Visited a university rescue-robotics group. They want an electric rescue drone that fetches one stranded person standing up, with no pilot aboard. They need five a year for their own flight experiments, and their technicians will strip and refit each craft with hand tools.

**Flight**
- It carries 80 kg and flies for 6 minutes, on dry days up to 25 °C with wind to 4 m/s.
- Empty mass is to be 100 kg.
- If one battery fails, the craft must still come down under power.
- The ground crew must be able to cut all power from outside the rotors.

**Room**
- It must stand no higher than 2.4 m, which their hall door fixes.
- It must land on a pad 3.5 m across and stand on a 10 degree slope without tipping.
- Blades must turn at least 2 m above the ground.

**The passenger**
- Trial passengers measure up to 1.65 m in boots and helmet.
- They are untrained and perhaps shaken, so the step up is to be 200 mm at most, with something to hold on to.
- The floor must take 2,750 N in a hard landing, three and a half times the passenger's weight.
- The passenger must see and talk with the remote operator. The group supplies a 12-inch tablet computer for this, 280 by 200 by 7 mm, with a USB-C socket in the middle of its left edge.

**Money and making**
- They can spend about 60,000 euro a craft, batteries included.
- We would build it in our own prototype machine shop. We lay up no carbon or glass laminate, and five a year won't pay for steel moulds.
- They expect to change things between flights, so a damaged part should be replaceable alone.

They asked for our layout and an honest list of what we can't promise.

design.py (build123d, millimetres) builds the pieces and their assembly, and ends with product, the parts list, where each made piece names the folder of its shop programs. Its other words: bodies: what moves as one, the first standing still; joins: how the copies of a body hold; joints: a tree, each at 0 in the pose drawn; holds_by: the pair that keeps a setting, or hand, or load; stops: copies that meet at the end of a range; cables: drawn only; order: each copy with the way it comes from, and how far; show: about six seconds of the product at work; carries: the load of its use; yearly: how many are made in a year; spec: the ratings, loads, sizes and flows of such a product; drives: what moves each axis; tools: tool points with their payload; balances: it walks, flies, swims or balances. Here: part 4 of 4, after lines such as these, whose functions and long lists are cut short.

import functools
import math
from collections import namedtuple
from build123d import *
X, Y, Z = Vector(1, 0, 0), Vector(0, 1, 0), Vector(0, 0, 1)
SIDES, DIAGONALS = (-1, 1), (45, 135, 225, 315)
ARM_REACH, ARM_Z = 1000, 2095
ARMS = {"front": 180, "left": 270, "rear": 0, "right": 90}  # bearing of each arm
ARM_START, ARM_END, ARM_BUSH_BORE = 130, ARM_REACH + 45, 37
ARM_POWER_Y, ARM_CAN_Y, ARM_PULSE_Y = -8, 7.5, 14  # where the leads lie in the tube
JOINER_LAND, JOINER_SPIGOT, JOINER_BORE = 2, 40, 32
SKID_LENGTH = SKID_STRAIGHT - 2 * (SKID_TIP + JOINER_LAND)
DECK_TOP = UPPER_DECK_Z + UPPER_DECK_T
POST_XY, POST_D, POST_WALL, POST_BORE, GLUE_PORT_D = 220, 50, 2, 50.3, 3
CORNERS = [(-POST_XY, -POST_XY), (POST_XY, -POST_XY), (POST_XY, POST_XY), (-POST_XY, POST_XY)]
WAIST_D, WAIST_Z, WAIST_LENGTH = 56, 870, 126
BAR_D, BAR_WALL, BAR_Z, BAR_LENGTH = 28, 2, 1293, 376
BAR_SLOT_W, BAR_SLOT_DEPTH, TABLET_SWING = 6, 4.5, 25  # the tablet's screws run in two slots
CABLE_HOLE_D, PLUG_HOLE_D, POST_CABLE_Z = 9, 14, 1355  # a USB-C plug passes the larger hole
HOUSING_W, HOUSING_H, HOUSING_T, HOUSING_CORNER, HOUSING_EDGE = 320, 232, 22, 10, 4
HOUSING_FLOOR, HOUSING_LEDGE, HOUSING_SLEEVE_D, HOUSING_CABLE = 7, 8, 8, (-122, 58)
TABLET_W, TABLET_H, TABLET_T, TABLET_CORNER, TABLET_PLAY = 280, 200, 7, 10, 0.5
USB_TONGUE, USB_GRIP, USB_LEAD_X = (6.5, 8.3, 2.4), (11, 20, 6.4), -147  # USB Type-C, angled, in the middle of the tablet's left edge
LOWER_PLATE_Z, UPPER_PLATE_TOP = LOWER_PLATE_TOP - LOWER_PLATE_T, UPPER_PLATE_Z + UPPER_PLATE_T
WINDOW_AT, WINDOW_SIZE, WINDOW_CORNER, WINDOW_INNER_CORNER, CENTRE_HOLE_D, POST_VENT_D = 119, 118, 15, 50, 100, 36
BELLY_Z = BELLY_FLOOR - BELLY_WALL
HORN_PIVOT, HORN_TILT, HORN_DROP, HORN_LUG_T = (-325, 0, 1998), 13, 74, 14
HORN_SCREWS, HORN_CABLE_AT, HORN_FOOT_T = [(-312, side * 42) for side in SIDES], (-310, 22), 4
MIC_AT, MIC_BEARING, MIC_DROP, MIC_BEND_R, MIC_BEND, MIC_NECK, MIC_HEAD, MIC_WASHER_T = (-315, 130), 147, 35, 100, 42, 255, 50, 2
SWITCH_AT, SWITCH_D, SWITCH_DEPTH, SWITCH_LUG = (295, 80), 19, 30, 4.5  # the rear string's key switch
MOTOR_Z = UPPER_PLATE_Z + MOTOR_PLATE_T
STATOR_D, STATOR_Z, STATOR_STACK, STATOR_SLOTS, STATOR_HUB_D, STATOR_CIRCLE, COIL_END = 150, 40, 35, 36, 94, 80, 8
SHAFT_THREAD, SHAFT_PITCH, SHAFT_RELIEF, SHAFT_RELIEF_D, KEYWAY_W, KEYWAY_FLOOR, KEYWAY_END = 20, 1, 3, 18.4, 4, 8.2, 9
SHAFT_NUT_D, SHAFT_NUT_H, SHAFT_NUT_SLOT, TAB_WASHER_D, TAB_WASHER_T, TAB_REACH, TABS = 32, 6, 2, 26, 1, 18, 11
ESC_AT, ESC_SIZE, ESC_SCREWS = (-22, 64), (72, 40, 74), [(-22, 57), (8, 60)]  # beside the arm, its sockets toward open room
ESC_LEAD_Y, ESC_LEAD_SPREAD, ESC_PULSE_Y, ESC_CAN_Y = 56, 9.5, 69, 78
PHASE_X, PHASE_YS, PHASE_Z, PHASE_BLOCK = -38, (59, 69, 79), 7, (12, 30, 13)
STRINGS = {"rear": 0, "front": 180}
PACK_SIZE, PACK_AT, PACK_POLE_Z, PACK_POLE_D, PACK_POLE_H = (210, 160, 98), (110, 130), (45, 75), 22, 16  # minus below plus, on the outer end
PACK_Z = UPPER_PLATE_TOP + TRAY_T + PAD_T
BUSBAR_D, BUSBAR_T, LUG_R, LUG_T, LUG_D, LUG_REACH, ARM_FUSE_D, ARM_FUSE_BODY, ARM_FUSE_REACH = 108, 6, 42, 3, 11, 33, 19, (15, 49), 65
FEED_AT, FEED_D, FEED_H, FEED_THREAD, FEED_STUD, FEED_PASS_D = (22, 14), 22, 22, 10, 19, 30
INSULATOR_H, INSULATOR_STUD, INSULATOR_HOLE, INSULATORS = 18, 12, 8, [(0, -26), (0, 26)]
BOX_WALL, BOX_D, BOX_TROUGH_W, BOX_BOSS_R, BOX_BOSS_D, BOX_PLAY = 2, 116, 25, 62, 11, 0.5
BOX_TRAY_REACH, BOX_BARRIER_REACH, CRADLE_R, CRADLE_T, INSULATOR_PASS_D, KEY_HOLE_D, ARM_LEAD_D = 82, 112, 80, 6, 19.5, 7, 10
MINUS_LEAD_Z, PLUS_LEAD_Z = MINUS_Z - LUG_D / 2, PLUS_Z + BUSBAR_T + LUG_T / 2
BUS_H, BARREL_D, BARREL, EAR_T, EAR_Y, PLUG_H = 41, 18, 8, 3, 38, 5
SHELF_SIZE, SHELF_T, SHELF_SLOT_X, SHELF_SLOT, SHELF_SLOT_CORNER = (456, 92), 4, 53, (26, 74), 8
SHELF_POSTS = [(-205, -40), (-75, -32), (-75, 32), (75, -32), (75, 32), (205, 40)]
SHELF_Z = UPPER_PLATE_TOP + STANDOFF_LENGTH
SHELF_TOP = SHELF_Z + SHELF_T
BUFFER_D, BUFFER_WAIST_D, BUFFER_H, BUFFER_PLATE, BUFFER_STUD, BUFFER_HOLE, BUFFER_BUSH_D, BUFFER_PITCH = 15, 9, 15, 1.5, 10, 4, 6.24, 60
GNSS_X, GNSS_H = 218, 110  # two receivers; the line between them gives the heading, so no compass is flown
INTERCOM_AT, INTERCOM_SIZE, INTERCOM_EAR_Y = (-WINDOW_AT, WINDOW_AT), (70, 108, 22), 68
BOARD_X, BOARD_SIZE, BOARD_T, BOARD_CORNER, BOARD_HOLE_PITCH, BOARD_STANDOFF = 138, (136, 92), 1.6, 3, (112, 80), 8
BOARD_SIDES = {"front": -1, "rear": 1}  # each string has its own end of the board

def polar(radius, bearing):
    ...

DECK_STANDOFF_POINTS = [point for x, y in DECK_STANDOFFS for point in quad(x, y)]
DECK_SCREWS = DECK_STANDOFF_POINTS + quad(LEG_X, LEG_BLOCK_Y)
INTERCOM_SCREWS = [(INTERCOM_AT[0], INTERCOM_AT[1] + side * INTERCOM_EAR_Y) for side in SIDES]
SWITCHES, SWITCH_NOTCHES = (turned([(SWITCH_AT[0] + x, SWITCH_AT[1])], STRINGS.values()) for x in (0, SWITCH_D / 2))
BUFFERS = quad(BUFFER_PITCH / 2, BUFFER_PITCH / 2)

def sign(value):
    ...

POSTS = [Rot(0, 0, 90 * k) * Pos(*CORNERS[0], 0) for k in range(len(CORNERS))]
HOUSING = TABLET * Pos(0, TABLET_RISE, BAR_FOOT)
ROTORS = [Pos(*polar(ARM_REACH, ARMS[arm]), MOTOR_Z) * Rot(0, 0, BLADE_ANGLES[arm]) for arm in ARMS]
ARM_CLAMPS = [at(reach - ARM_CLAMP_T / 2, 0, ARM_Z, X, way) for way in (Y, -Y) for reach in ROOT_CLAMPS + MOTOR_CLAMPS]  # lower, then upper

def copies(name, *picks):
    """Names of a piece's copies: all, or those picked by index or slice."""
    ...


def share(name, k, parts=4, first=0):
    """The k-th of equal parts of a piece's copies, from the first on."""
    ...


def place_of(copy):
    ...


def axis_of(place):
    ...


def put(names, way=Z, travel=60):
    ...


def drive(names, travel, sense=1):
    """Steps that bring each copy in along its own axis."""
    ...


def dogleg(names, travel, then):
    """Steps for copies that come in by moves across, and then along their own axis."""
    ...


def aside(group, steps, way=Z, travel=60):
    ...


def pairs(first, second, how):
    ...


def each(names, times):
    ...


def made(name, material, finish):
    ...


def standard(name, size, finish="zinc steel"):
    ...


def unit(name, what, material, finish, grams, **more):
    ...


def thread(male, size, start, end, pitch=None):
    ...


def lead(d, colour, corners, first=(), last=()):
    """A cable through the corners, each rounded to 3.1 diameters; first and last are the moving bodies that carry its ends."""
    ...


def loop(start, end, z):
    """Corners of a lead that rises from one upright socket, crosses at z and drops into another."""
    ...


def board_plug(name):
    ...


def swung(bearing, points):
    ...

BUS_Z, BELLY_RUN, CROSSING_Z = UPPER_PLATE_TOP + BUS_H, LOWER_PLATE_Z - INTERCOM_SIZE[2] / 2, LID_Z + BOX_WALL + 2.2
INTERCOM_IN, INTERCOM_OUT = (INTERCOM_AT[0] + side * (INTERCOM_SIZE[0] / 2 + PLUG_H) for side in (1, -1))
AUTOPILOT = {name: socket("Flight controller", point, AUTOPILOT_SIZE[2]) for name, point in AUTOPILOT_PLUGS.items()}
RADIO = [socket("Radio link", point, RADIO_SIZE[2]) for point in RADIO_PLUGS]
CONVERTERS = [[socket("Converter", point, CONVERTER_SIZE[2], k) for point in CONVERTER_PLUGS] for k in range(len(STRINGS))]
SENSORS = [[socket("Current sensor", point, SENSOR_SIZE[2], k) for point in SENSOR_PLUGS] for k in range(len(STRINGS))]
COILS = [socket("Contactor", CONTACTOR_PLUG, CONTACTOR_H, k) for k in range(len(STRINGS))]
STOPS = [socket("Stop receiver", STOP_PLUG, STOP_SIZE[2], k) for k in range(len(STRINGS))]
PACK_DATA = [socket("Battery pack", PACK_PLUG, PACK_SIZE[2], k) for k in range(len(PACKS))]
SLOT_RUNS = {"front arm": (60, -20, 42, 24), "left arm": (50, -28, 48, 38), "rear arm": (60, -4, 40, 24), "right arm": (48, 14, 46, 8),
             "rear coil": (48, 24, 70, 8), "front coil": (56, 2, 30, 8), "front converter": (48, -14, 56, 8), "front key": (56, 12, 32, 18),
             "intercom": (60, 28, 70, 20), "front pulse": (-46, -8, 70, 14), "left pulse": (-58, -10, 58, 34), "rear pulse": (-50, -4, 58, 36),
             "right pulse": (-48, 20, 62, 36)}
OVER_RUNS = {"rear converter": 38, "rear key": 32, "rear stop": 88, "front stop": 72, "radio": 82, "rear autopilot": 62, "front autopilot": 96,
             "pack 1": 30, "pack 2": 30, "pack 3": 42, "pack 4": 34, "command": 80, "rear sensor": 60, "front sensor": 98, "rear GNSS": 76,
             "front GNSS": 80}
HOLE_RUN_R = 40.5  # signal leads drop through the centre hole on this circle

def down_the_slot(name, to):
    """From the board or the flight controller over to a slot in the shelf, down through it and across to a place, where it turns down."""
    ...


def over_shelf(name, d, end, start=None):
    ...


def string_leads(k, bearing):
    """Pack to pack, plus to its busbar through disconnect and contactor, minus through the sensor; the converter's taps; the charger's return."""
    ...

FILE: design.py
def arm_leads(arm, bearing):
    """Supply, CAN and pulse lead run out through the arm and loop back to the controller, which is their slack; phases rise to the winding."""
    face, turn = ARM_REACH + ESC_AT[0] + ESC_SIZE[0] / 2 + PLUG_H, ARM_END + 36
    leads = []
    for colour, side, start, z, clear in (("black", -1, LUG_REACH, MINUS_LEAD_Z, BOX_TRAY_REACH),
                                          ("red", 1, ARM_FUSE_REACH, PLUS_LEAD_Z, BOX_BARRIER_REACH)):
        level = ARM_Z + side * ESC_LEAD_SPREAD
        leads.append(lead(ARM_LEAD_D, colour, swung(bearing, [(LUG_R + start, 0, z), (clear + 2, 0, z), (ARM_START + 2, 0, level + side * 1.5),
                                                              (ARM_START + 70, ARM_POWER_Y, level), (turn, ARM_POWER_Y, level),
                                                              (turn, ESC_LEAD_Y, level), (face, ESC_LEAD_Y, level)])))
    first = 33 if bearing % 180 else 45  # clear of the feeds, which run along x
    for name, d, drop, beside, y, out, plug in ((f"{arm} arm", 4, first, 18, ARM_CAN_Y, 24, ESC_CAN_Y),
                                                (f"{arm} pulse", 3, first + 12, 25, ARM_PULSE_Y, 16, ESC_PULSE_Y)):
        signal = swung(bearing, [(*polar(HOLE_RUN_R, drop), CROSSING_Z), (BOX_D / 2 + 8, beside + 3, CROSSING_Z), (BOX_BARRIER_REACH, beside, ARM_Z),
                                 (ARM_START - 2, y, ARM_Z), (ARM_END + out, y, ARM_Z), (ARM_END + out, 41, ARM_Z),
                                 (ARM_END + out - 21, plug, ARM_Z), (face, plug, ARM_Z)])
        leads.append(lead(d, "black", down_the_slot(name, signal[0]) + signal))
    a, b, c = PHASE_YS
    for colour, y, run in (("red", a, [(20, a)]), ("black", b, [(10, b)]), ("blue", c, [(-5, c), (40, 56)])):
        corners = [*((*point, PHASE_Z) for point in [(PHASE_X + PLUG_H, y), *run]), (*run[-1], STATOR_Z - COIL_END)]
        leads.append(lead(8, colour, swung(bearing, [Vector(corner) + Vector(ARM_REACH, 0, MOTOR_Z) for corner in corners])))
    return leads


def key_leads():
    """Each drops past the plates' edge to its own switch in the belly."""
    rear, front = ((*switch, BELLY_Z + SWITCH_DEPTH) for switch in SWITCHES)
    over = loop(board_plug("rear key"), (SHELF_SIZE[0] / 2 + 25, rear[1], SHELF_TOP), SHELF_TOP + OVER_RUNS["rear key"])[:-1]
    under = down_the_slot("front key", (-SHELF_SIZE[0] / 2, -12))
    return [lead(3, "black", [*over, (*rear[:2], SHELF_Z - 5), rear]), lead(3, "black", [*under, (*front[:2], SHELF_Z - 8), front])]


def intercom_lead():
    """Through the centre hole, over the busbars' lid and down through a window of the lower plate."""
    hole, window, y = polar(HOLE_RUN_R, 72), (WINDOW_AT - 30, WINDOW_AT), INTERCOM_AT[1] - 20
    return lead(4, "black", [*down_the_slot("intercom", hole), (*hole, CROSSING_Z), (*window, CROSSING_Z), (*window, BELLY_RUN),
                             (INTERCOM_IN + 30, y, BELLY_RUN), (INTERCOM_IN, y, BELLY_RUN)])


def tablet_lead():
    (x, y), (hole_x, hole_y), level, under = CORNERS[0], HOUSING_CABLE, HOUSING_T - TABLET_T / 2, HOUSING_FLOOR + 4
    housed = [(USB_LEAD_X, 13, level), (USB_LEAD_X, 28, level), (USB_LEAD_X, hole_y, under), (hole_x, hole_y, under), (hole_x, hole_y, -20)]
    run, riser = UPPER_PLATE_TOP + 26, (RADIO[0][0], y)
    return lead(4, "black", [*(tuple((HOUSING * Pos(*point)).position) for point in housed), (x - 36, y + 36, POST_CABLE_Z),
                             (x - 4, y + 4, POST_CABLE_Z), (x - 4, y + 4, ARM_Z - 200), (x - 9, y - 9, ARM_Z - 100), (x - 9, y - 9, run),
                             (*riser, run), (*riser, PACK_Z + PACK_SIZE[2] + 12), (*RADIO[0][:2], SHELF_TOP + 55), RADIO[0]],
                first=["tablet"] * (2 * len(housed) - 2))


def leg_steps(k):
    side = [put(share("Leg plate", k, 2)[:1], X), put(share("Leg block", k, 2), X), put(share("Leg spacer", k, 2), X),
            put(share("Leg plate", k, 2)[1:], X)]
    return aside(f"leg {k + 1}", [*side, *drive(share("Leg bolt", k, 2), 60), *drive(share("Leg nut", k, 2), 20)], Z, 120)


def skid_steps(k):
    """The clamps slide onto the straight tube before its tips are glued in."""
    clamps, ends = share("Skid clamp", k, 2), list(zip(share("Skid joiner", k, 2), share("Skid tip", k, 2), (-X, X)))
    return [put(copies("Skid", k)), *(put([clamps[n]], way, SKID_LENGTH / 2) for n, way in ((1, -X), (0, -X), (2, X), (3, X))),
            *(put([name], way, JOINER_SPIGOT + 10) for joiner, tip, way in ends for name in (joiner, tip)), *drive(share("Skid plug", k, 2), 20)]


def post_steps(k):
    """The upper collar is fixed first, and so sets the post's height."""
    return aside(f"post {k + 1}", [put([ALL_POSTS[k]]), put(copies("Waist sleeve", k), -Z, WAIST_Z + WAIST_LENGTH),
                                   put(copies("Deck collar", 4 + k), -Z, 170), *drive(copies("Post bolt", k), 75), *drive(copies("Post nut", k), 12),
                                   *drive(copies("Collar pinch screw, thread lock", 4 + k), 30)], Z, 150)


def between_decks(spot):
    """The way out from a collar's nut."""
    if abs(spot.X) > POST_XY:
        return [[40 * sign(spot.X), 0, 0]]
    return [[0, 40 * sign(spot.Y), 0]] if abs(spot.Y) > POST_XY else [[0, -35 * sign(spot.Y), 0], [90 * sign(spot.X), 0, 0]]


def rail_steps(k, ends):
    way = Y if k == 2 else X
    fittings = [[put(copies("Rail clamp", end)), *drive(copies("Rail end", end), 20), *drive(copies("Rail end screw, thread lock", end), 60)]
                for end in ends]
    return aside(f"rail {k + 1}", [*fittings[0], put(copies("Waist rail", k), way, 50), *aside(f"rail {k + 1} far end", fittings[1], way, 50)], Z,
                 1200)


def motor_steps(k, arm):
    outer, inner, halves = share("Bearing outer ring", k), share("Bearing inner ring", k), share("Arm clamp", k)
    rotor = [put(copies("Rotor bell", k)), put(copies("Rotor shaft", k), Z, 170), put(copies("Magnet ring", k), -Z, 20),
             *drive(share("Ring screw, thread lock", k), 15)]
    mount = [put(copies("Motor plate", k)), put(copies("Speed controller", k), -Z), put(share("Controller screw, thread lock", k)),
             put(share("Standoff", k, first=POD_STANDOFF), -Z), put(share("Standoff screw, thread lock", k, first=2 * len(SHELF_POSTS)))]
    return [put(halves[4:6], -Z, 40), put(copies("Motor locating screw, thread lock", k), -Z, 20), put(halves[9:]),
            *aside(f"{arm} mount", mount, Z, 120),
            *aside(f"{arm} motor", [put(copies("Motor base", k)), put([outer[0], inner[0]], -Z, 40),
                                    put(copies("Bearing spacer", k), Z, 70), put([outer[1], inner[1]], Z, 20),
                                    put(copies("Stator core", k) + copies("Stator winding", k), Z, 80),
                                    put(share("Stator screw, thread lock", k), Z, 80),
                                    *aside(f"{arm} rotor", rotor, Z, 120), put(copies("Thrust ring", k), -Z, 40),
                                    put(copies("Tab washer", k), -Z, 40), put(copies("Shaft nut", k), -Z, 40)], Z, 30),
            put(share("Motor washer", k), -Z, 20), put(share("Motor bolt, thread lock", k), -Z, 100)]


def pod_steps(k, arm):
    inboard = -X.rotate(Axis.Z, ARMS[arm])
    return aside(f"{arm} pod", [put(copies("Pod shell", k)), put(share("Pod insert", k), -Z, 110), put(copies("Pod sleeve", k), inboard, 30),
                                put(share("Sleeve insert", k), -Z, 20)], Z, 260)


def grille_steps(k, arm):
    return aside(f"{arm} grille", [put(copies("Pod grille", k)), put(copies("Grille trim", k), -Z, 10)], -Z, 20)


def busbar_steps(k, lugs, side):
    """Feeds and lugs are bolted on at the bench."""
    return aside(f"busbar {k + 1}", [put(copies("Busbar", k)), put(share("Feed terminal", k, 2)), put(share("Feed nut", k, 2), -Z, 20),
                                     put(copies(lugs), side), put(share("Lug washer", k, 2), side), put(share("Lug screw, thread lock", k, 2), side)])


def arm_steps(k, arm):
    """The tube, with its damper, bush, seal and the fairing's rings, is laid between the halves of its root clamps."""
    out, halves = X.rotate(Axis.Z, ARMS[arm]), share("Arm clamp", k)
    tube_steps = [put(copies("Arm", k)), put(copies("Sleeve trim", k), out, 380), put(copies("Sleeve ring", k), out, 380),
                  put(copies("Damper sleeve", k) + copies("Damper ring", k), out, 160),
                  *drive(copies("Arm bush", k) + copies("Arm seal", k), 15)]
    return [put(halves[:4]), *aside(f"{arm} arm", tube_steps, Z, 90), put(copies("Root locating screw, thread lock", k), -Z, 25),
            put(copies("Arm cap", k) + halves[6:9]), put(share("Arm cap bolt, thread lock", k), -Z)]


LOWER, UPPER = 0, 1
ALL_POSTS = copies("Cable post") + copies("Post")
SHELF_STANDOFF = len(DECK_STANDOFF_POINTS)  # the first of the shelf's standoffs, and of the pods'
POD_STANDOFF = SHELF_STANDOFF + len(SHELF_POSTS)
UNDERCARRIAGE = [
    *skid_steps(0), *aside("right skid", skid_steps(1)), *leg_steps(0), *leg_steps(1),
    *drive(copies("Foot bolt"), 100), *drive(copies("Foot nut"), 20), *drive(copies("Skid pinch screw, thread lock"), 30),
    *aside("lower deck", [put(copies("Lower deck")), put(copies("Standoff", slice(SHELF_STANDOFF))),
                          put(copies("Deck screw, thread lock", slice(SHELF_STANDOFF)), -Z, 20)], -Z, 100),
    put(copies("Deck screw, thread lock", slice(SHELF_STANDOFF, len(DECK_SCREWS))), -Z, 20), put(copies("Deck sleeve")),
    *aside("upper deck", [put(copies("Upper deck")), put(copies("Toe spacer")), put(copies("Toe rail")), put(copies("Toe screw"), Z, 80),
                          put(copies("Toe nut"), -Z, 20)]),
    put(share("Deck screw, thread lock", UPPER, 2)),
]
CAGE = [
    # The posts line the collars up; only then are these bolted to the decks
    *(step for k in range(len(POSTS)) for step in post_steps(k)), put(share("Deck collar", LOWER, 2), -Z, 40),
    *drive(copies("Collar bolt"), 25), *dogleg(copies("Collar nut"), 15, between_decks),
    *drive(share("Collar pinch screw, thread lock", LOWER, 2), 30),
    *rail_steps(0, (0, 1)), *rail_steps(1, (3, 2)), *rail_steps(2, (4, 5)),
    *aside("crossbar", [put(copies("Crossbar")), put(copies("Bar clamp", 2), -Y, 100), put(copies("Bar clamp", 3), Y, 100),
                        put(copies("Bar clamp", 0), -Y, 30), put(copies("Bar clamp", 1), Y, 30), put(copies("Post clamp"), -Z, 40),
                        *drive(copies("Bar foot screw, thread lock"), 25)], Z, 900),
    *drive(copies("Pinch screw, thread lock"), 30), *drive(copies("Post bush"), 15),
    *drive(copies("Tablet housing"), 40), *drive(copies("Bezel insert"), 10), *drive(copies("Housing sleeve"), 25),
    *drive(copies("Housing washer"), 25), *drive(copies("Housing screw, nylon patch"), 40), *drive(copies("Bar pinch screw, thread lock"), 25),
    *aside("tablet", [put(copies("Tablet")), put(copies("Tablet plug"), -Y, 15)], axis_of(HOUSING), 20), *drive(copies("Housing bush"), 10),
    *drive(copies("Tablet bezel"), 20), *drive(copies("Bezel screw, nylon patch"), 15),
]
ROTOR_FRAME = [
    put(copies("Lower centre plate")), *drive(copies("Clinch nut"), 20),
    put(copies("Post socket"), Z, 70), put(share("Socket screw, thread lock", LOWER, 2), -Z, 20),
    put(share("Insulator", LOWER, 2)), put(copies("Insulator nut"), -Z, 20), put(copies("Busbar tray")), *busbar_steps(LOWER, "Cable lug", -Z),
    put(share("Insulator", UPPER, 2)), put(copies("Busbar barrier")), *busbar_steps(UPPER, "Arm fuse", Z), put(copies("Busbar screw, thread lock")),
    put(copies("Busbar lid")), put(copies("Lid screw, nylon patch"), Z, 80),
    *(step for k, arm in enumerate(ARMS) for step in arm_steps(k, arm)),
    *aside("upper plate", [put(copies("Upper centre plate")), put(copies("Plate bush"), -Z),
                           put(copies("Standoff", slice(SHELF_STANDOFF, POD_STANDOFF))),
                           put(copies("Standoff screw, thread lock", slice(len(SHELF_POSTS))), -Z, 20)]),
    put(copies("Arm cap screw, thread lock") + copies("Root bolt"), Z, 100), put(copies("Root nut"), -Z, 20),
    put(share("Socket screw, thread lock", UPPER, 2)),
    *(step for k, arm in enumerate(ARMS) for step in motor_steps(k, arm)),
    *(step for k, arm in enumerate(ARMS) for step in pod_steps(k, arm)), put(copies("Pod screw, nylon patch"), -Z, 110),
    put(copies("Sleeve cover"), -Z), put(copies("Cover root screw, nylon patch") + copies("Cover tip screw, nylon patch"), -Z, 50),
    *(step for k, arm in enumerate(ARMS) for step in grille_steps(k, arm)), put(copies("Grille screw, thread lock"), -Z, 20),
    put([copy for name in ("Contactor", "Service disconnect", "Current sensor", "Converter") for copy in copies(name)], Z, 120),
    put(copies("Unit screw, thread lock", slice(len(INTERCOM_SCREWS), None)), Z, 80),
    put(copies("Avionics shelf")), put(copies("Standoff screw, thread lock", slice(len(SHELF_POSTS), 2 * len(SHELF_POSTS)))),
    put(copies("Shelf bush")),
    *(put([f"Buffer {part}-{k + 1}" for part in ("lower plate", "rubber", "upper plate")], Z, 20) for k in range(len(BUFFERS))),
    put(copies("Flight controller")), put(copies("Buffer screw, thread lock")),
    put(copies("Radio link") + copies("Stop receiver") + copies("GNSS receiver")),
    put(copies("Avionics screw, nylon patch"), Z, 40), put(copies("Board standoff")), put(copies("Safety board")),
    put(copies("Board screw, thread lock")),
    put(copies("Intercom amplifier"), -Z), put(copies("Unit screw, thread lock", 0, 1), -Z, 30), put(copies("Belly spacer"), -Z),
    *aside("belly", [put(copies("Belly")), put(copies("Key switch"), -Z, 40), put(copies("Switch nut"), Z, 40),
                     put(copies("Microphone"), -Z, 25), put(copies("Microphone washer")), put(copies("Microphone nut")),
                     *aside("canopy blocks", [put(copies("Canopy block")), put(copies("Block insert"), -Z, 15)]),
                     put(copies("Canopy screw, nylon patch"), -Z, 20)], -Z, 100),
    put(copies("Belly screw, nylon patch"), -Z), put(copies("Horn foot"), -Z), put(copies("Horn foot screw, nylon patch"), -Z),
    put(copies("Horn bush"), -Z, 15), put(copies("Horn"), -Z),
    *drive(copies("Horn pivot screw"), 45), *drive(copies("Horn pivot nut"), 15),
]

FINISHING = [
    *dogleg(copies("Socket bolt"), 125, lambda spot: [[0, 0, 150]]), *drive(copies("Socket nut"), 15),
    *drive(copies("Socket pinch screw, thread lock"), 30),
    put(copies("Battery tray"), Z, 130), put(copies("Tray screw, thread lock"), Z, 30), put(copies("Battery pad"), Z, 130),
    put(copies("Battery pack"), Z, 130),
    {"put": copies("Battery strap"), "in_place": "threaded"}, put(copies("Strap buckle"), Z, 20),
    *aside("canopy", [put(copies("Canopy")), put(copies("Edge trim"), -Z, 100)], Z, 400),
    put(copies("Propeller CCW") + copies("Propeller CW"), Z, 40), put(copies("Propeller cap"), Z, 20), put(copies("Propeller screw, thread lock")),
    *({"put": [name], "path": [[0, 0, -85], [0, 150 * sign(place_of(name).position.Y), 0]]} for name in copies("Service plug")),
]

ALLOY, HARD, SHEET = "aluminium 6061-T6", "aluminium 7075-T6", "aluminium 5052-H32"
RED, BLACK, CHARCOAL, SILVER = "#d8120e paint", "black anodised", "#3a3b3e anodised", "aluminium"
MOTOR = "frameless outrunner brushless motor 150 x 35, 62 KV, 120 V, 27 N m, sensorless"
BUFFER = "silicone gel mount 15 x 15 M4, 0.9 N/mm, stud 10 mm and tapped hole"
SWITCH = "key switch 19 mm, two poles 28 V 1 A, three positions, key comes out at both ends, with nut"
DISCONNECT = "service disconnect 150 V with 450 A fuse, 5 A fused tap and 30 A fused charge socket"
STRAP = "lashing strap 25 x 800 with cam buckle, 125 daN"
DAMPER = "tuned ring damper for a 50 mm tube, 130 Hz, steel ring on a butyl sleeve, with band"
SPLIT_BUSH = "split push-in cable bush for a 14 mm hole"
HORN_UNIT = "horn loudspeaker 30 W 8 ohm with tilting foot"
PROPELLERS = [f"Propeller {'CW' if k % 2 else 'CCW'}-{k // 2 + 1}" for k in range(len(ARMS))]
ROTOR_PIECES = ("Rotor bell", "Magnet ring", "Ring screw, thread lock", "Rotor shaft", "Bearing inner ring", "Bearing spacer", "Thrust ring",
                "Tab washer", "Shaft nut", "Propeller cap", "Propeller screw, thread lock")
TABLET_PIECES = ("Tablet housing", "Tablet", "Tablet plug", "Housing bush", "Tablet bezel", "Bezel insert", "Bezel screw, nylon patch",
                 "Housing sleeve", "Housing washer", "Housing screw, nylon patch")
SPIN = {f"{arm} rotor": -1 if k % 2 else 1 for k, arm in enumerate(ARMS)}
PAYLOAD_KG = 80

product = {
    "name": "Passenger rescue drone (quadcopter)",
    "yearly": 5,
    # Screws in or through ABS and ASA have a nylon patch, since thread lock would craze them
    # The plain nuts of microphone and switches are locked with sealing lacquer, which is not listed
    "pieces": {
        **made("Skid", HARD, BLACK),
        **made("Skid joiner", ALLOY, BLACK),
        **made("Skid tip", "aluminium 6061-T4", BLACK),
        **made("Skid clamp", ALLOY, SILVER),
        **made("Leg plate", HARD, BLACK),
        **made("Leg block", ALLOY, BLACK),
        **made("Lower deck", HARD, BLACK),
        **made("Upper deck", HARD, CHARCOAL),
        **made("Standoff", ALLOY, SILVER),
        **made("Deck collar", ALLOY, SILVER),
        **made("Deck sleeve", ALLOY, SILVER),
        **made("Toe rail", ALLOY, SILVER),
        **made("Waist sleeve", ALLOY, SILVER),
        **made("Cable post", ALLOY, BLACK),
        **made("Post", ALLOY, BLACK),
        **made("Rail clamp", ALLOY, SILVER),
        **made("Rail end", ALLOY, SILVER),
        **made("Waist rail", ALLOY, CHARCOAL),
        **made("Post clamp", ALLOY, SILVER),
        **made("Crossbar", ALLOY, CHARCOAL),
        **made("Bar clamp", ALLOY, SILVER),
        **made("Tablet housing", "ABS", RED),
        **made("Tablet bezel", "ABS", RED),
        **made("Lower centre plate", HARD, BLACK),
        **made("Upper centre plate", HARD, BLACK),
        **made("Post socket", ALLOY, SILVER),
        **made("Arm", ALLOY, SILVER),
        **made("Arm clamp", ALLOY, SILVER),
        **made("Arm cap", ALLOY, SILVER),
        **made("Motor plate", HARD, BLACK),
        **made("Motor base", ALLOY, SILVER),
        **made("Bearing spacer", "alloy steel 42CrMo4", "blackened steel"),
        **made("Rotor bell", ALLOY, SILVER),
        **made("Rotor shaft", "alloy steel 42CrMo4", "blackened steel"),
        **made("Thrust ring", "alloy steel 42CrMo4", "blackened steel"),
        **made("Propeller cap", ALLOY, SILVER),
        **made("Pod shell", "ASA", RED),
        **made("Pod sleeve", "ASA", RED),
        **made("Sleeve cover", "ASA", RED),
        **made("Pod grille", SHEET, "grey paint"),
        **made("Canopy", "ABS", RED),
        **made("Canopy block", "ASA", "white plastic"),
        **made("Belly", "ABS", RED),
        **made("Busbar", "copper", "tin"),
        **made("Busbar tray", "ABS V0", "orange plastic"),
        **made("Busbar barrier", "ABS V0", "orange plastic"),
        **made("Busbar lid", "ABS V0", "orange plastic"),
        **made("Battery tray", SHEET, SILVER),
        **made("Battery pad", "foam", "black rubber"),
        **made("Avionics shelf", SHEET, BLACK),
        **made("Safety board", "FR4", "green plastic"),
        **unit("Skid plug", "tube end plug or cap, plug for tube dia. 40 x 1-2.5", "polyethylene", "black plastic", 7.1),
        **unit("Leg spacer", "aluminium round spacer M6 x 30, plain, outside 12", "aluminium", SILVER, 6.6),
        **unit("Toe spacer", "aluminium round spacer M5 x 40, plain, outside 10", "aluminium", SILVER, 6.1),
        **unit("Post bush", SPLIT_BUSH, "PA6", "black plastic", 0.7),
        **unit("Housing bush", SPLIT_BUSH, "PA6", "black plastic", 0.7),
        **unit("Housing sleeve", "compression limiter M5 x 7", "aluminium", SILVER, 0.5),
        **unit("Housing washer", "large plain washer 5.3 x 15 x 1.2", "zinc steel", "zinc steel", 1.5),
        **unit("Tablet", "tablet computer 12 inch with camera, 5 V", "glass", "black plastic", 630),
        **unit("Tablet plug", "angled USB Type-C plug", "PVC", "black plastic", 3),
        **unit("Plate bush", "push-in cable bush for a 100 mm hole", "PA6", "black plastic", 4.2),
        **unit("Shelf bush", "oblong push-in cable bush for a slot 26 x 74", "PA6", "black plastic", 1.9),
        **unit("Arm bush", "push-in cable bush for a 40 mm hole", "PA6", "black plastic", 2.3),
        **unit("Arm seal", "split cable seal for a 40 mm bore, holes 10, 10, 4 and 3", "rubber EPDM", "black rubber", 14),
        **unit("Damper sleeve", DAMPER, "butyl rubber", "black rubber", 20),
        **unit("Damper ring", DAMPER, "zinc steel", "zinc steel", 240),
        **unit("Motor washer", "wedge-lock washer pair M6, 6.5 x 10.8 x 1.8", "zinc steel", "zinc steel", 0.8),
        **unit("Tab washer", "bearing lock washer MB4, 20 x 36 x 1", "steel", "steel", 3.5),
        **unit("Shaft nut", "bearing locknut KM4, M20x1", "steel", "steel", 20,
               threads=[thread(False, SHAFT_THREAD, (0, 0, 0), (0, 0, SHAFT_NUT_H), SHAFT_PITCH)]),
        **unit("Speed controller", "brushless speed controller 150 V 300 A, isolated CAN and pulse input, braking limit, potted, finned",
               "aluminium", "blue paint", 490,
               threads=[thread(False, 4, (x, y, 0), (x, y, -10)) for x, y in ESC_SCREWS]),
        **unit("Stator core", MOTOR, "electrical steel", "dark grey paint", 1850),
        **unit("Stator winding", MOTOR, "copper", "copper", 750),
        **unit("Magnet ring", MOTOR, "steel", "blackened steel", 1330),
        **unit("Propeller CCW", "carbon propeller 40 x 13 inch, anticlockwise", "carbon fibre", "black plastic", 380),
        **unit("Propeller CW", "carbon propeller 40 x 13 inch, clockwise", "carbon fibre", "black plastic", 380),
        **unit("Edge trim", "rubber edge trim for 3 mm sheet", "rubber EPDM", "black rubber", 5),
        **unit("Grille trim", "rubber L edge trim for 2 mm sheet", "rubber EPDM", "black rubber", 8),
        **unit("Sleeve trim", "flat rubber ring 50 x 60 x 2", "rubber EPDM", "black rubber", 2),
        **unit("Belly spacer", "aluminium round spacer M5 x 35, plain, outside 10", "aluminium", SILVER, 5.3),
        **unit("Horn", HORN_UNIT, "ABS", RED, 1050),
        **unit("Horn foot", HORN_UNIT, "steel", RED, 150),
        **unit("Horn bush", "push-in cable bush for a 9 mm hole, 6.5 long", "PA6", "black plastic", 0.4),
        **unit("Microphone", "gooseneck microphone 400 mm with flange, M10 stud", "steel", "black plastic", 160,
               threads=[thread(True, 10, (0, 0, 0), (0, 0, 12))]),
        **unit("Key switch", SWITCH, "zinc alloy", "chrome", 35, threads=[thread(True, SWITCH_D, (0, 0, 0), (0, 0, -12), 1)]),
        **unit("Switch nut", SWITCH, "brass", "chrome", 5, threads=[thread(False, SWITCH_D, (0, 0, 0), (0, 0, 3), 1)]),
        **unit("Intercom amplifier", "intercom amplifier 12 V 30 W with microphone input", "aluminium", "black paint", 190),
        **unit("Insulator", "busbar standoff insulator M6 x 18, 660 V", "polyester", "dark red plastic", 13,
               threads=[thread(True, 6, (0, 0, 0), (0, 0, -INSULATOR_STUD)),
                        thread(False, 6, (0, 0, INSULATOR_H), (0, 0, INSULATOR_H - INSULATOR_HOLE))]),
        **unit("Cable lug", "tubular cable lug 25 mm2 M6", "copper", "tin", 14),
        **unit("Arm fuse", "cable limiter fuse 200 A 150 V, M6 palm to 25 mm2 cable", "copper", "tin", 45),
        **unit("Lug washer", "conical spring washer M6, DIN 6796, 6.4 x 14 x 1.5", "spring steel", "zinc steel", 1.4),
        **unit("Feed terminal", "insulated cable terminal 70 mm2 500 A, stud M10", "copper", "tin", 66,
               threads=[thread(True, FEED_THREAD, (0, 0, 0), (0, 0, -FEED_STUD))]),
        **unit("Feed nut", "serrated flange nut M10, class 8, zinc plated, DIN 6923", "steel, class 8", "zinc steel", 13.03,
               threads=[thread(False, FEED_THREAD, (0, 0, 0), (0, 0, 10))]),
        **unit("Contactor", "DC contactor 500 A 150 V with precharge, coil 12 V 2 W with economiser and suppressor", "PA6-GF30",
               "black plastic", 430),
        **unit("Service disconnect", DISCONNECT, "PA6-GF30", "black plastic", 250),
        **unit("Service plug", DISCONNECT, "PA6-GF30", "orange plastic", 180),
        **unit("Current sensor", "Hall current sensor 500 A with terminal block", "PA6-GF30", "blue plastic", 170),
        **unit("Converter", "DC-DC converter 60 to 150 V in, 12 V 100 W out, with isolated output and enable input", "aluminium", SILVER, 150),
        **unit("Battery pack", "lithium polymer battery pack 14S 51.8 V 25 Ah 20 C in hard case, with protection, thermistor and isolated CAN",
               "lithium polymer", "dark blue plastic", 6850),
        **unit("Battery strap", STRAP, "webbing", "black rubber", 22, flexible=True),
        **unit("Strap buckle", STRAP, "aluminium", SILVER, 18),
        **unit("Buffer lower plate", BUFFER, "zinc steel", "zinc steel", 2.9, threads=[thread(True, 4, (0, 0, 0), (0, 0, -BUFFER_STUD))]),
        **unit("Buffer rubber", BUFFER, "silicone", "black", 2.2, flexible=True),
        **unit("Buffer upper plate", BUFFER, "zinc steel", "zinc steel", 2.3,
               threads=[thread(False, 4, (0, 0, BUFFER_H), (0, 0, BUFFER_H - BUFFER_HOLE))]),
        **unit("Flight controller", "flight controller 12 V 3 W with inertial sensors, barometer, two supplies, two CAN ports and pulse outputs",
               "aluminium", "orange paint", 130),
        **unit("Radio link", "radio command and video link 12 V 10 W with two aerials", "aluminium", "dark grey paint", 120),
        **unit("Stop receiver", "coded radio stop receiver 12 V 0.5 W, its contact closes on command", "ABS", "yellow plastic", 30),
        **unit("GNSS receiver", "GNSS receiver on mast, moving baseline, 5 V", "ABS", "white plastic", 70),
        **unit("Board standoff", "male-female hexagon standoff M3 x 8 + 6, 5.5 across flats, brass", "brass", "brass", 1.78,
               threads=[thread(True, 3, (0, 0, -0.75), (0, 0, -6)), thread(False, 3, (0, 0, BOARD_STANDOFF), (0, 0, 2))]),
        **standard("Skid pinch screw, thread lock", "ISO4762 M5x20"),
        **standard("Leg bolt", "ISO7380 M6x50"),
        **standard("Leg nut", "ISO7040 M6"),
        **standard("Foot bolt", "ISO4762 M6x90"),
        **standard("Foot nut", "ISO7040 M6"),
        **standard("Deck screw, thread lock", "ISO7380 M5x12"),
        **standard("Collar bolt", "ISO4762 M5x20"),
        **standard("Collar pinch screw, thread lock", "ISO4762 M5x20"),
        **standard("Collar nut", "ISO7040 M5"),
        **standard("Toe screw", "ISO4762 M5x65"),
        **standard("Toe nut", "ISO7040 M5"),
        **standard("Post bolt", "ISO4762 M5x65"),
        **standard("Post nut", "ISO7040 M5"),
        **standard("Rail end screw, thread lock", "ISO4762 M6x16"),
        **standard("Pinch screw, thread lock", "ISO4762 M5x20"),
        **standard("Bar pinch screw, thread lock", "ISO4762 M4x16"),
        **standard("Bar foot screw, thread lock", "ISO7380 M5x16"),
        **standard("Housing screw, nylon patch", "ISO7380 M5x25"),
        **standard("Bezel insert", "INSERT M3x5", "brass"),
        **standard("Bezel screw, nylon patch", "ISO7380 M3x6", "blackened steel"),
        **standard("Clinch nut", "CLINCH M5"),
        **standard("Socket screw, thread lock", "ISO4762 M5x12"),
        **standard("Socket pinch screw, thread lock", "ISO4762 M5x20"),
        **standard("Socket bolt", "ISO4762 M6x70"),
        **standard("Socket nut", "ISO7040 M6"),
        **standard("Arm cap bolt, thread lock", "ISO4762 M6x50"),
        **standard("Arm cap screw, thread lock", "ISO4762 M6x16"),
        **standard("Root bolt", "ISO4762 M6x90"),
        **standard("Root nut", "ISO7040 M6"),
        **standard("Root locating screw, thread lock", "ISO4762 M6x16"),
        **standard("Motor locating screw, thread lock", "ISO7380 M6x14"),
        **standard("Motor bolt, thread lock", "ISO4762 M6x90"),
        **standard("Controller screw, thread lock", "ISO7380 M4x12"),
        **standard("Standoff screw, thread lock", "ISO7380 M5x12"),
        **standard("Bearing outer ring", "BEARING 6005", "steel"),
        **standard("Bearing inner ring", "BEARING 6005", "steel"),
        **standard("Stator screw, thread lock", "ISO4762 M5x70"),
        **standard("Ring screw, thread lock", "ISO10642 M4x10"),
        **standard("Propeller screw, thread lock", "ISO4762 M6x50"),
        **standard("Pod insert", "INSERT M4x8", "brass"),
        **standard("Pod screw, nylon patch", "ISO4762 M4x12"),
        **standard("Sleeve insert", "INSERT M3x5", "brass"),
        **standard("Cover root screw, nylon patch", "ISO4762 M3x30", "blackened steel"),
        **standard("Cover tip screw, nylon patch", "ISO4762 M3x16", "blackened steel"),
        **standard("Sleeve ring", "ORING 50x3", "black rubber"),
        **standard("Grille screw, thread lock", "ISO7380 M5x12"),
        **standard("Block insert", "INSERT M4x8", "brass"),
        **standard("Canopy screw, nylon patch", "ISO7380 M4x10"),
        **standard("Belly screw, nylon patch", "ISO7380 M5x45"),
        **standard("Horn foot screw, nylon patch", "ISO7380 M5x50"),
        **standard("Horn pivot screw", "ISO4762 M6x35"),
        **standard("Horn pivot nut", "ISO7040 M6"),
        **standard("Microphone washer", "ISO7089 M10"),
        **standard("Microphone nut", "ISO4035 M10"),
        **standard("Insulator nut", "ISO7040 M6"),
        **standard("Busbar screw, thread lock", "ISO7380 M6x12"),
        **standard("Lug screw, thread lock", "ISO4762 M6x12"),
        **standard("Lid screw, nylon patch", "ISO4762 M5x70"),
        **standard("Unit screw, thread lock", "ISO7380 M4x8"),
        **standard("Tray screw, thread lock", "ISO7380 M4x6"),
        **standard("Buffer screw, thread lock", "ISO7380 M4x6"),
        **standard("Avionics screw, nylon patch", "ISO7380 M4x8"),
        **standard("Board screw, thread lock", "ISO7380 M3x6"),
    },
    "bodies": {
        "frame": ["Upper deck-1"],
        **{f"{arm} rotor": [PROPELLERS[k], *(copy for name in ROTOR_PIECES for copy in share(name, k))] for k, arm in enumerate(ARMS)},
        "tablet": [*(copy for name in TABLET_PIECES for copy in copies(name)), *copies("Bar clamp", 2, 3),
                   *copies("Bar pinch screw, thread lock", 2, 3)],
        "horn": ["Horn-1"],
    },
    "joins": [
        *pairs(copies("Skid clamp"), each(copies("Skid"), 4), "clamp"),
        # Aluminium is glued with two-part toughened epoxy on its anodised faces; long seats are filled by their ports until it shows at both ends
        *pairs(copies("Skid joiner"), each(copies("Skid"), 2), "glue"),
        *pairs(copies("Skid tip"), copies("Skid joiner"), "glue"),
        *pairs(copies("Skid plug"), copies("Skid tip"), "press"),  # its oversize ribs are drawn as the tube bends them
        *pairs(copies("Deck collar"), 2 * ALL_POSTS, "clamp"),
        *pairs(copies("Post socket"), ALL_POSTS, "clamp"),
        *pairs(copies("Waist sleeve"), ALL_POSTS, "glue"),
        *pairs(copies("Rail clamp"), copies("Waist sleeve", 0, 1, 2, 3, 0, 3), "clamp"),
        *pairs(copies("Rail end"), each(copies("Waist rail"), 2), "glue"),
        *pairs(copies("Post clamp"), ["Cable post-1", "Post-3"], "clamp"),
        *pairs(copies("Bar clamp", 0, 1), each(copies("Crossbar"), 2), "clamp"),
        *pairs(copies("Bezel insert"), each(copies("Tablet housing"), 4), "press"),  # knurled and melted in
        *pairs(copies("Clinch nut"), each(copies("Lower centre plate"), 10), "press"),  # clinched: the plate flows into its groove
        *pairs(copies("Post bush") + copies("Horn bush"), ["Cable post-1", "Horn foot-1"], "press"),  # their barbs are not drawn
        *pairs(copies("Plate bush") + copies("Housing bush"), ["Upper centre plate-1", "Tablet housing-1"], "press"),  # likewise
        *pairs(copies("Shelf bush"), each(copies("Avionics shelf"), 2), "press"),  # likewise
        *pairs(copies("Arm bush"), copies("Arm"), "press"),  # their barbs are not drawn
        *pairs(copies("Arm seal"), copies("Arm"), "press"),  # its rubber is drawn as the tube squeezes it
        *pairs(copies("Damper sleeve"), copies("Arm"), "press"),
        *pairs(copies("Damper ring"), copies("Damper sleeve"), "glue"),  # bonded by the damper's maker
        *pairs(copies("Arm cap") + copies("Arm clamp"), copies("Arm") + each(copies("Arm"), len(ARM_CLAMPS) - 1), "clamp"),
        *pairs(copies("Bearing outer ring"), each(copies("Motor base"), 2), "press"),
        *pairs(copies("Bearing inner ring"), each(copies("Rotor shaft"), 2), "press"),
        *pairs(copies("Rotor shaft"), copies("Rotor bell"), "press"),
        *pairs(copies("Magnet ring"), copies("Rotor bell"), "press"),  # the fit centres it and tightens when warm; six screws lock it
        *pairs(copies("Pod sleeve"), copies("Pod shell"), "glue"),
        *pairs(copies("Pod insert"), each(copies("Pod shell"), 4), "press"),  # knurled and melted in
        *pairs(copies("Sleeve insert"), each(copies("Pod sleeve"), 4), "press"),  # knurled and melted in
        *pairs(copies("Sleeve ring"), copies("Arm"), "press"),  # the fairing squeezes it onto the tube by 17 %
        *pairs(copies("Sleeve trim") + copies("Grille trim"), copies("Pod sleeve") + copies("Pod grille"), "glue"),
        *pairs(copies("Edge trim") + copies("Canopy block"), each(copies("Canopy"), 12), "glue"),
        *pairs(copies("Block insert"), copies("Canopy block"), "press"),  # knurled and melted in
        *pairs(copies("Battery pad"), copies("Battery tray"), "glue"),
        *pairs(copies("Battery strap"), 2 * copies("Battery pack"), "tie"),  # drawn tight in its buckle
        *pairs(copies("Battery strap"), 2 * copies("Battery tray"), "tie"),
    ],
    "joints": [
        *({"name": f"{arm} rotor", "type": "hinge", "on": "frame", "moves": f"{arm} rotor", "at": list(ROTORS[k].position), "axis": [0, 0, 1]}
          for k, arm in enumerate(ARMS)),
        {"name": "tablet tilt", "type": "hinge", "on": "frame", "moves": "tablet", "at": [-POST_XY, 0, BAR_Z], "axis": [0, 1, 0],
         "range": [-TABLET_SWING, TABLET_SWING],
         "holds_by": ["Bar clamp-3", "Crossbar-1"]},
        # The horn's range is that of its use; with its bolt slack it swings further
        {"name": "horn tilt", "type": "hinge", "on": "frame", "moves": "horn", "at": list(HORN_PIVOT), "axis": [0, 1, 0], "range": [-20, 20],
         "holds_by": ["Horn-1", "Horn foot-1"]},
    ],
    "stops": [{"joint": "tablet tilt", "at": side * TABLET_SWING, "between": ["Housing screw, nylon patch-1", "Crossbar-1"]} for side in SIDES],
    "drives": [{"joint": f"{arm} rotor", "by": [f"Stator core-{k + 1}", f"Magnet ring-{k + 1}"], "rated": 27, "peak": 40, "speed": 28800}
               for k, arm in enumerate(ARMS)],
    "tools": [{"on": "Upper deck-1", "at": [0, 0, DECK_TOP], "payload_kg": PAYLOAD_KG}],
    "balances": True,  # it flies
    "carries": [{"on": ["Upper deck-1"], "newtons": round(9.81 * PAYLOAD_KG)}],
    # Rails
    #   103.6 V (117.6 V full), 410 A in hover and 865 A for seconds, from two strings of two packs. Each string carries half, on 70 mm2:
    #   plus -> disconnect with its 450 A fuse -> contactor -> plus busbar; minus busbar -> current sensor -> minus. One string alone bears the
    #   hover, 437 A, on parts of 500 A. All that hangs on this rail is rated 150 V, and the controllers ease their braking at 122 V.
    #   The packs' protection balances their cells, cuts only on charge, and reports each cell and the thermistors. Each string is charged in the
    #   craft, 25 A for an hour, by the socket on its disconnect, which lies on the packs' side of the plug and has a diode, so its pins are dead.
    #   12 V twice, 8 A each: a converter on each string, fed ahead of its contactor and enabled by that string's key -> safety board.
    #   Converters, packs and speed controllers isolate the 12 V side, and so all that a hand touches, from the main rail.
    #   3.3 V, 50 mA: made on the board, for a monitor that can close a contactor but not open one.
    # Loads
    #   Each motor: three phase leads from its speed controller (300 A), which has two leads of 25 mm2 from the busbars and a 200 A fuse. It takes
    #   its command by CAN from the board and, if that falls silent, by its own pulse lead from the flight controller. No brake or encoder.
    #   Each contactor's coil, 3.8 A for 130 ms to pull in and 2 W to hold: from both 12 V rails by its own 3 A fuses and diodes, through a latch
    #   that holds itself in. The monitor sets one latch after the other, and only if the packs report strings within 1 V of each other (20 A)
    #   and cells under 30 C, which a flight warms by 29 K.
    #   Stop: each string has a key switch (off, avionics, fly) and a stop receiver, each on its own lead; either drops that string's latch by
    #   grounding it. So a lead that parts stops nothing, and one that shorts opens one string. The crew stops both by radio, from outside the
    #   rotors; the keys are drawn for flight. The monitor sees each stop lead work before it sets the latch.
    #   Flight controller: two leads, each with one rail and one CAN bus: the front one to the speed controllers, the rear one to the monitor and
    #   the four packs, whose warnings go on by radio. Sensors, satellite receivers and radio link are on its own sockets.
    #   Radio link: from both rails by its own 3 A fuses and diodes; it feeds the tablet. Intercom amplifier: front rail, 4 A fuse; it drives horn
    #   and microphone.
    # Cable ties, the leads' own plugs and the packs' balance leads are not drawn
    "cables": [
        *(cable for k, bearing in enumerate(STRINGS.values()) for cable in string_leads(k, bearing)),
        *(cable for arm, bearing in ARMS.items() for cable in arm_leads(arm, bearing)),
        *(lead(3, "black", [*down_the_slot(f"{string} coil", coil), coil]) for string, coil in zip(STRINGS, COILS)),
        over_shelf("rear converter", 4, CONVERTERS[0][0]),
        lead(4, "black", [*down_the_slot("front converter", (-SHELF_SIZE[0] / 2, -22)),
                          (*CONVERTERS[1][0][:2], SHELF_Z - SLOT_RUNS["front converter"][3]), CONVERTERS[1][0]]),
        *key_leads(),
        *(over_shelf(f"{string} stop", 3, stop) for string, stop in zip(STRINGS, STOPS)),
        *(over_shelf(f"pack {k + 1}", 3, data) for k, data in enumerate(PACK_DATA)),
        *(over_shelf(f"{string} autopilot", 4, AUTOPILOT[f"{string} autopilot"]) for string in STRINGS),
        over_shelf("radio", 4, RADIO[2]),
        over_shelf("command", 3, AUTOPILOT["radio"], RADIO[1]),
        *(over_shelf(f"{string} sensor", 3, AUTOPILOT[f"{string} sensor"], sensor[0]) for string, sensor in zip(STRINGS, SENSORS)),
        *(over_shelf(f"{string} GNSS", 3, AUTOPILOT[f"{string} GNSS"], (side * (GNSS_X - 20), 0, SHELF_TOP + GNSS_H - 18))
          for string, side in BOARD_SIDES.items()),
        intercom_lead(),
        lead(3, "black", [(INTERCOM_OUT, INTERCOM_AT[1] - 20, BELLY_RUN), (INTERCOM_OUT - 30, INTERCOM_AT[1] - 20, BELLY_RUN),
                          (HORN_CABLE_AT[0] + 60, HORN_CABLE_AT[1], BELLY_RUN),
                          (*HORN_CABLE_AT, BELLY_RUN), (*HORN_CABLE_AT, HORN_PIVOT[2] - 22)], last=["horn"]),
        lead(3, "black", [(INTERCOM_OUT, INTERCOM_AT[1] + 20, BELLY_RUN), (INTERCOM_OUT - 30, INTERCOM_AT[1] + 20, BELLY_RUN), (*MIC_AT, BELLY_RUN),
                          (*MIC_AT, BELLY_Z + 6)]),
        tablet_lead(),
    ],
    "order": [*UNDERCARRIAGE, *CAGE, *aside("rotor frame", ROTOR_FRAME, Z, 450), *FINISHING],
    "show": [
        {"move": {"tablet tilt": 15, "horn tilt": -12}, "seconds": 1},
        {"move": {"tablet tilt": 0, "horn tilt": 0, **{rotor: 180 * way for rotor, way in SPIN.items()}}, "seconds": 1.5},
        {"move": {rotor: 720 * way for rotor, way in SPIN.items()}, "seconds": 2.5, "steady": True},
    ],
    "spec": {"grams": 100000, "size": [None, None, 2400], "volts": 103.6, "watts": 40300, "run_hours": 0.1, "rpm": 3840, "use": "outdoor",
             "loads": [{"on": "Upper deck-1", "newtons": 2750, "way": [0, 0, -1], "at": [0, 0, DECK_TOP]}]},
}
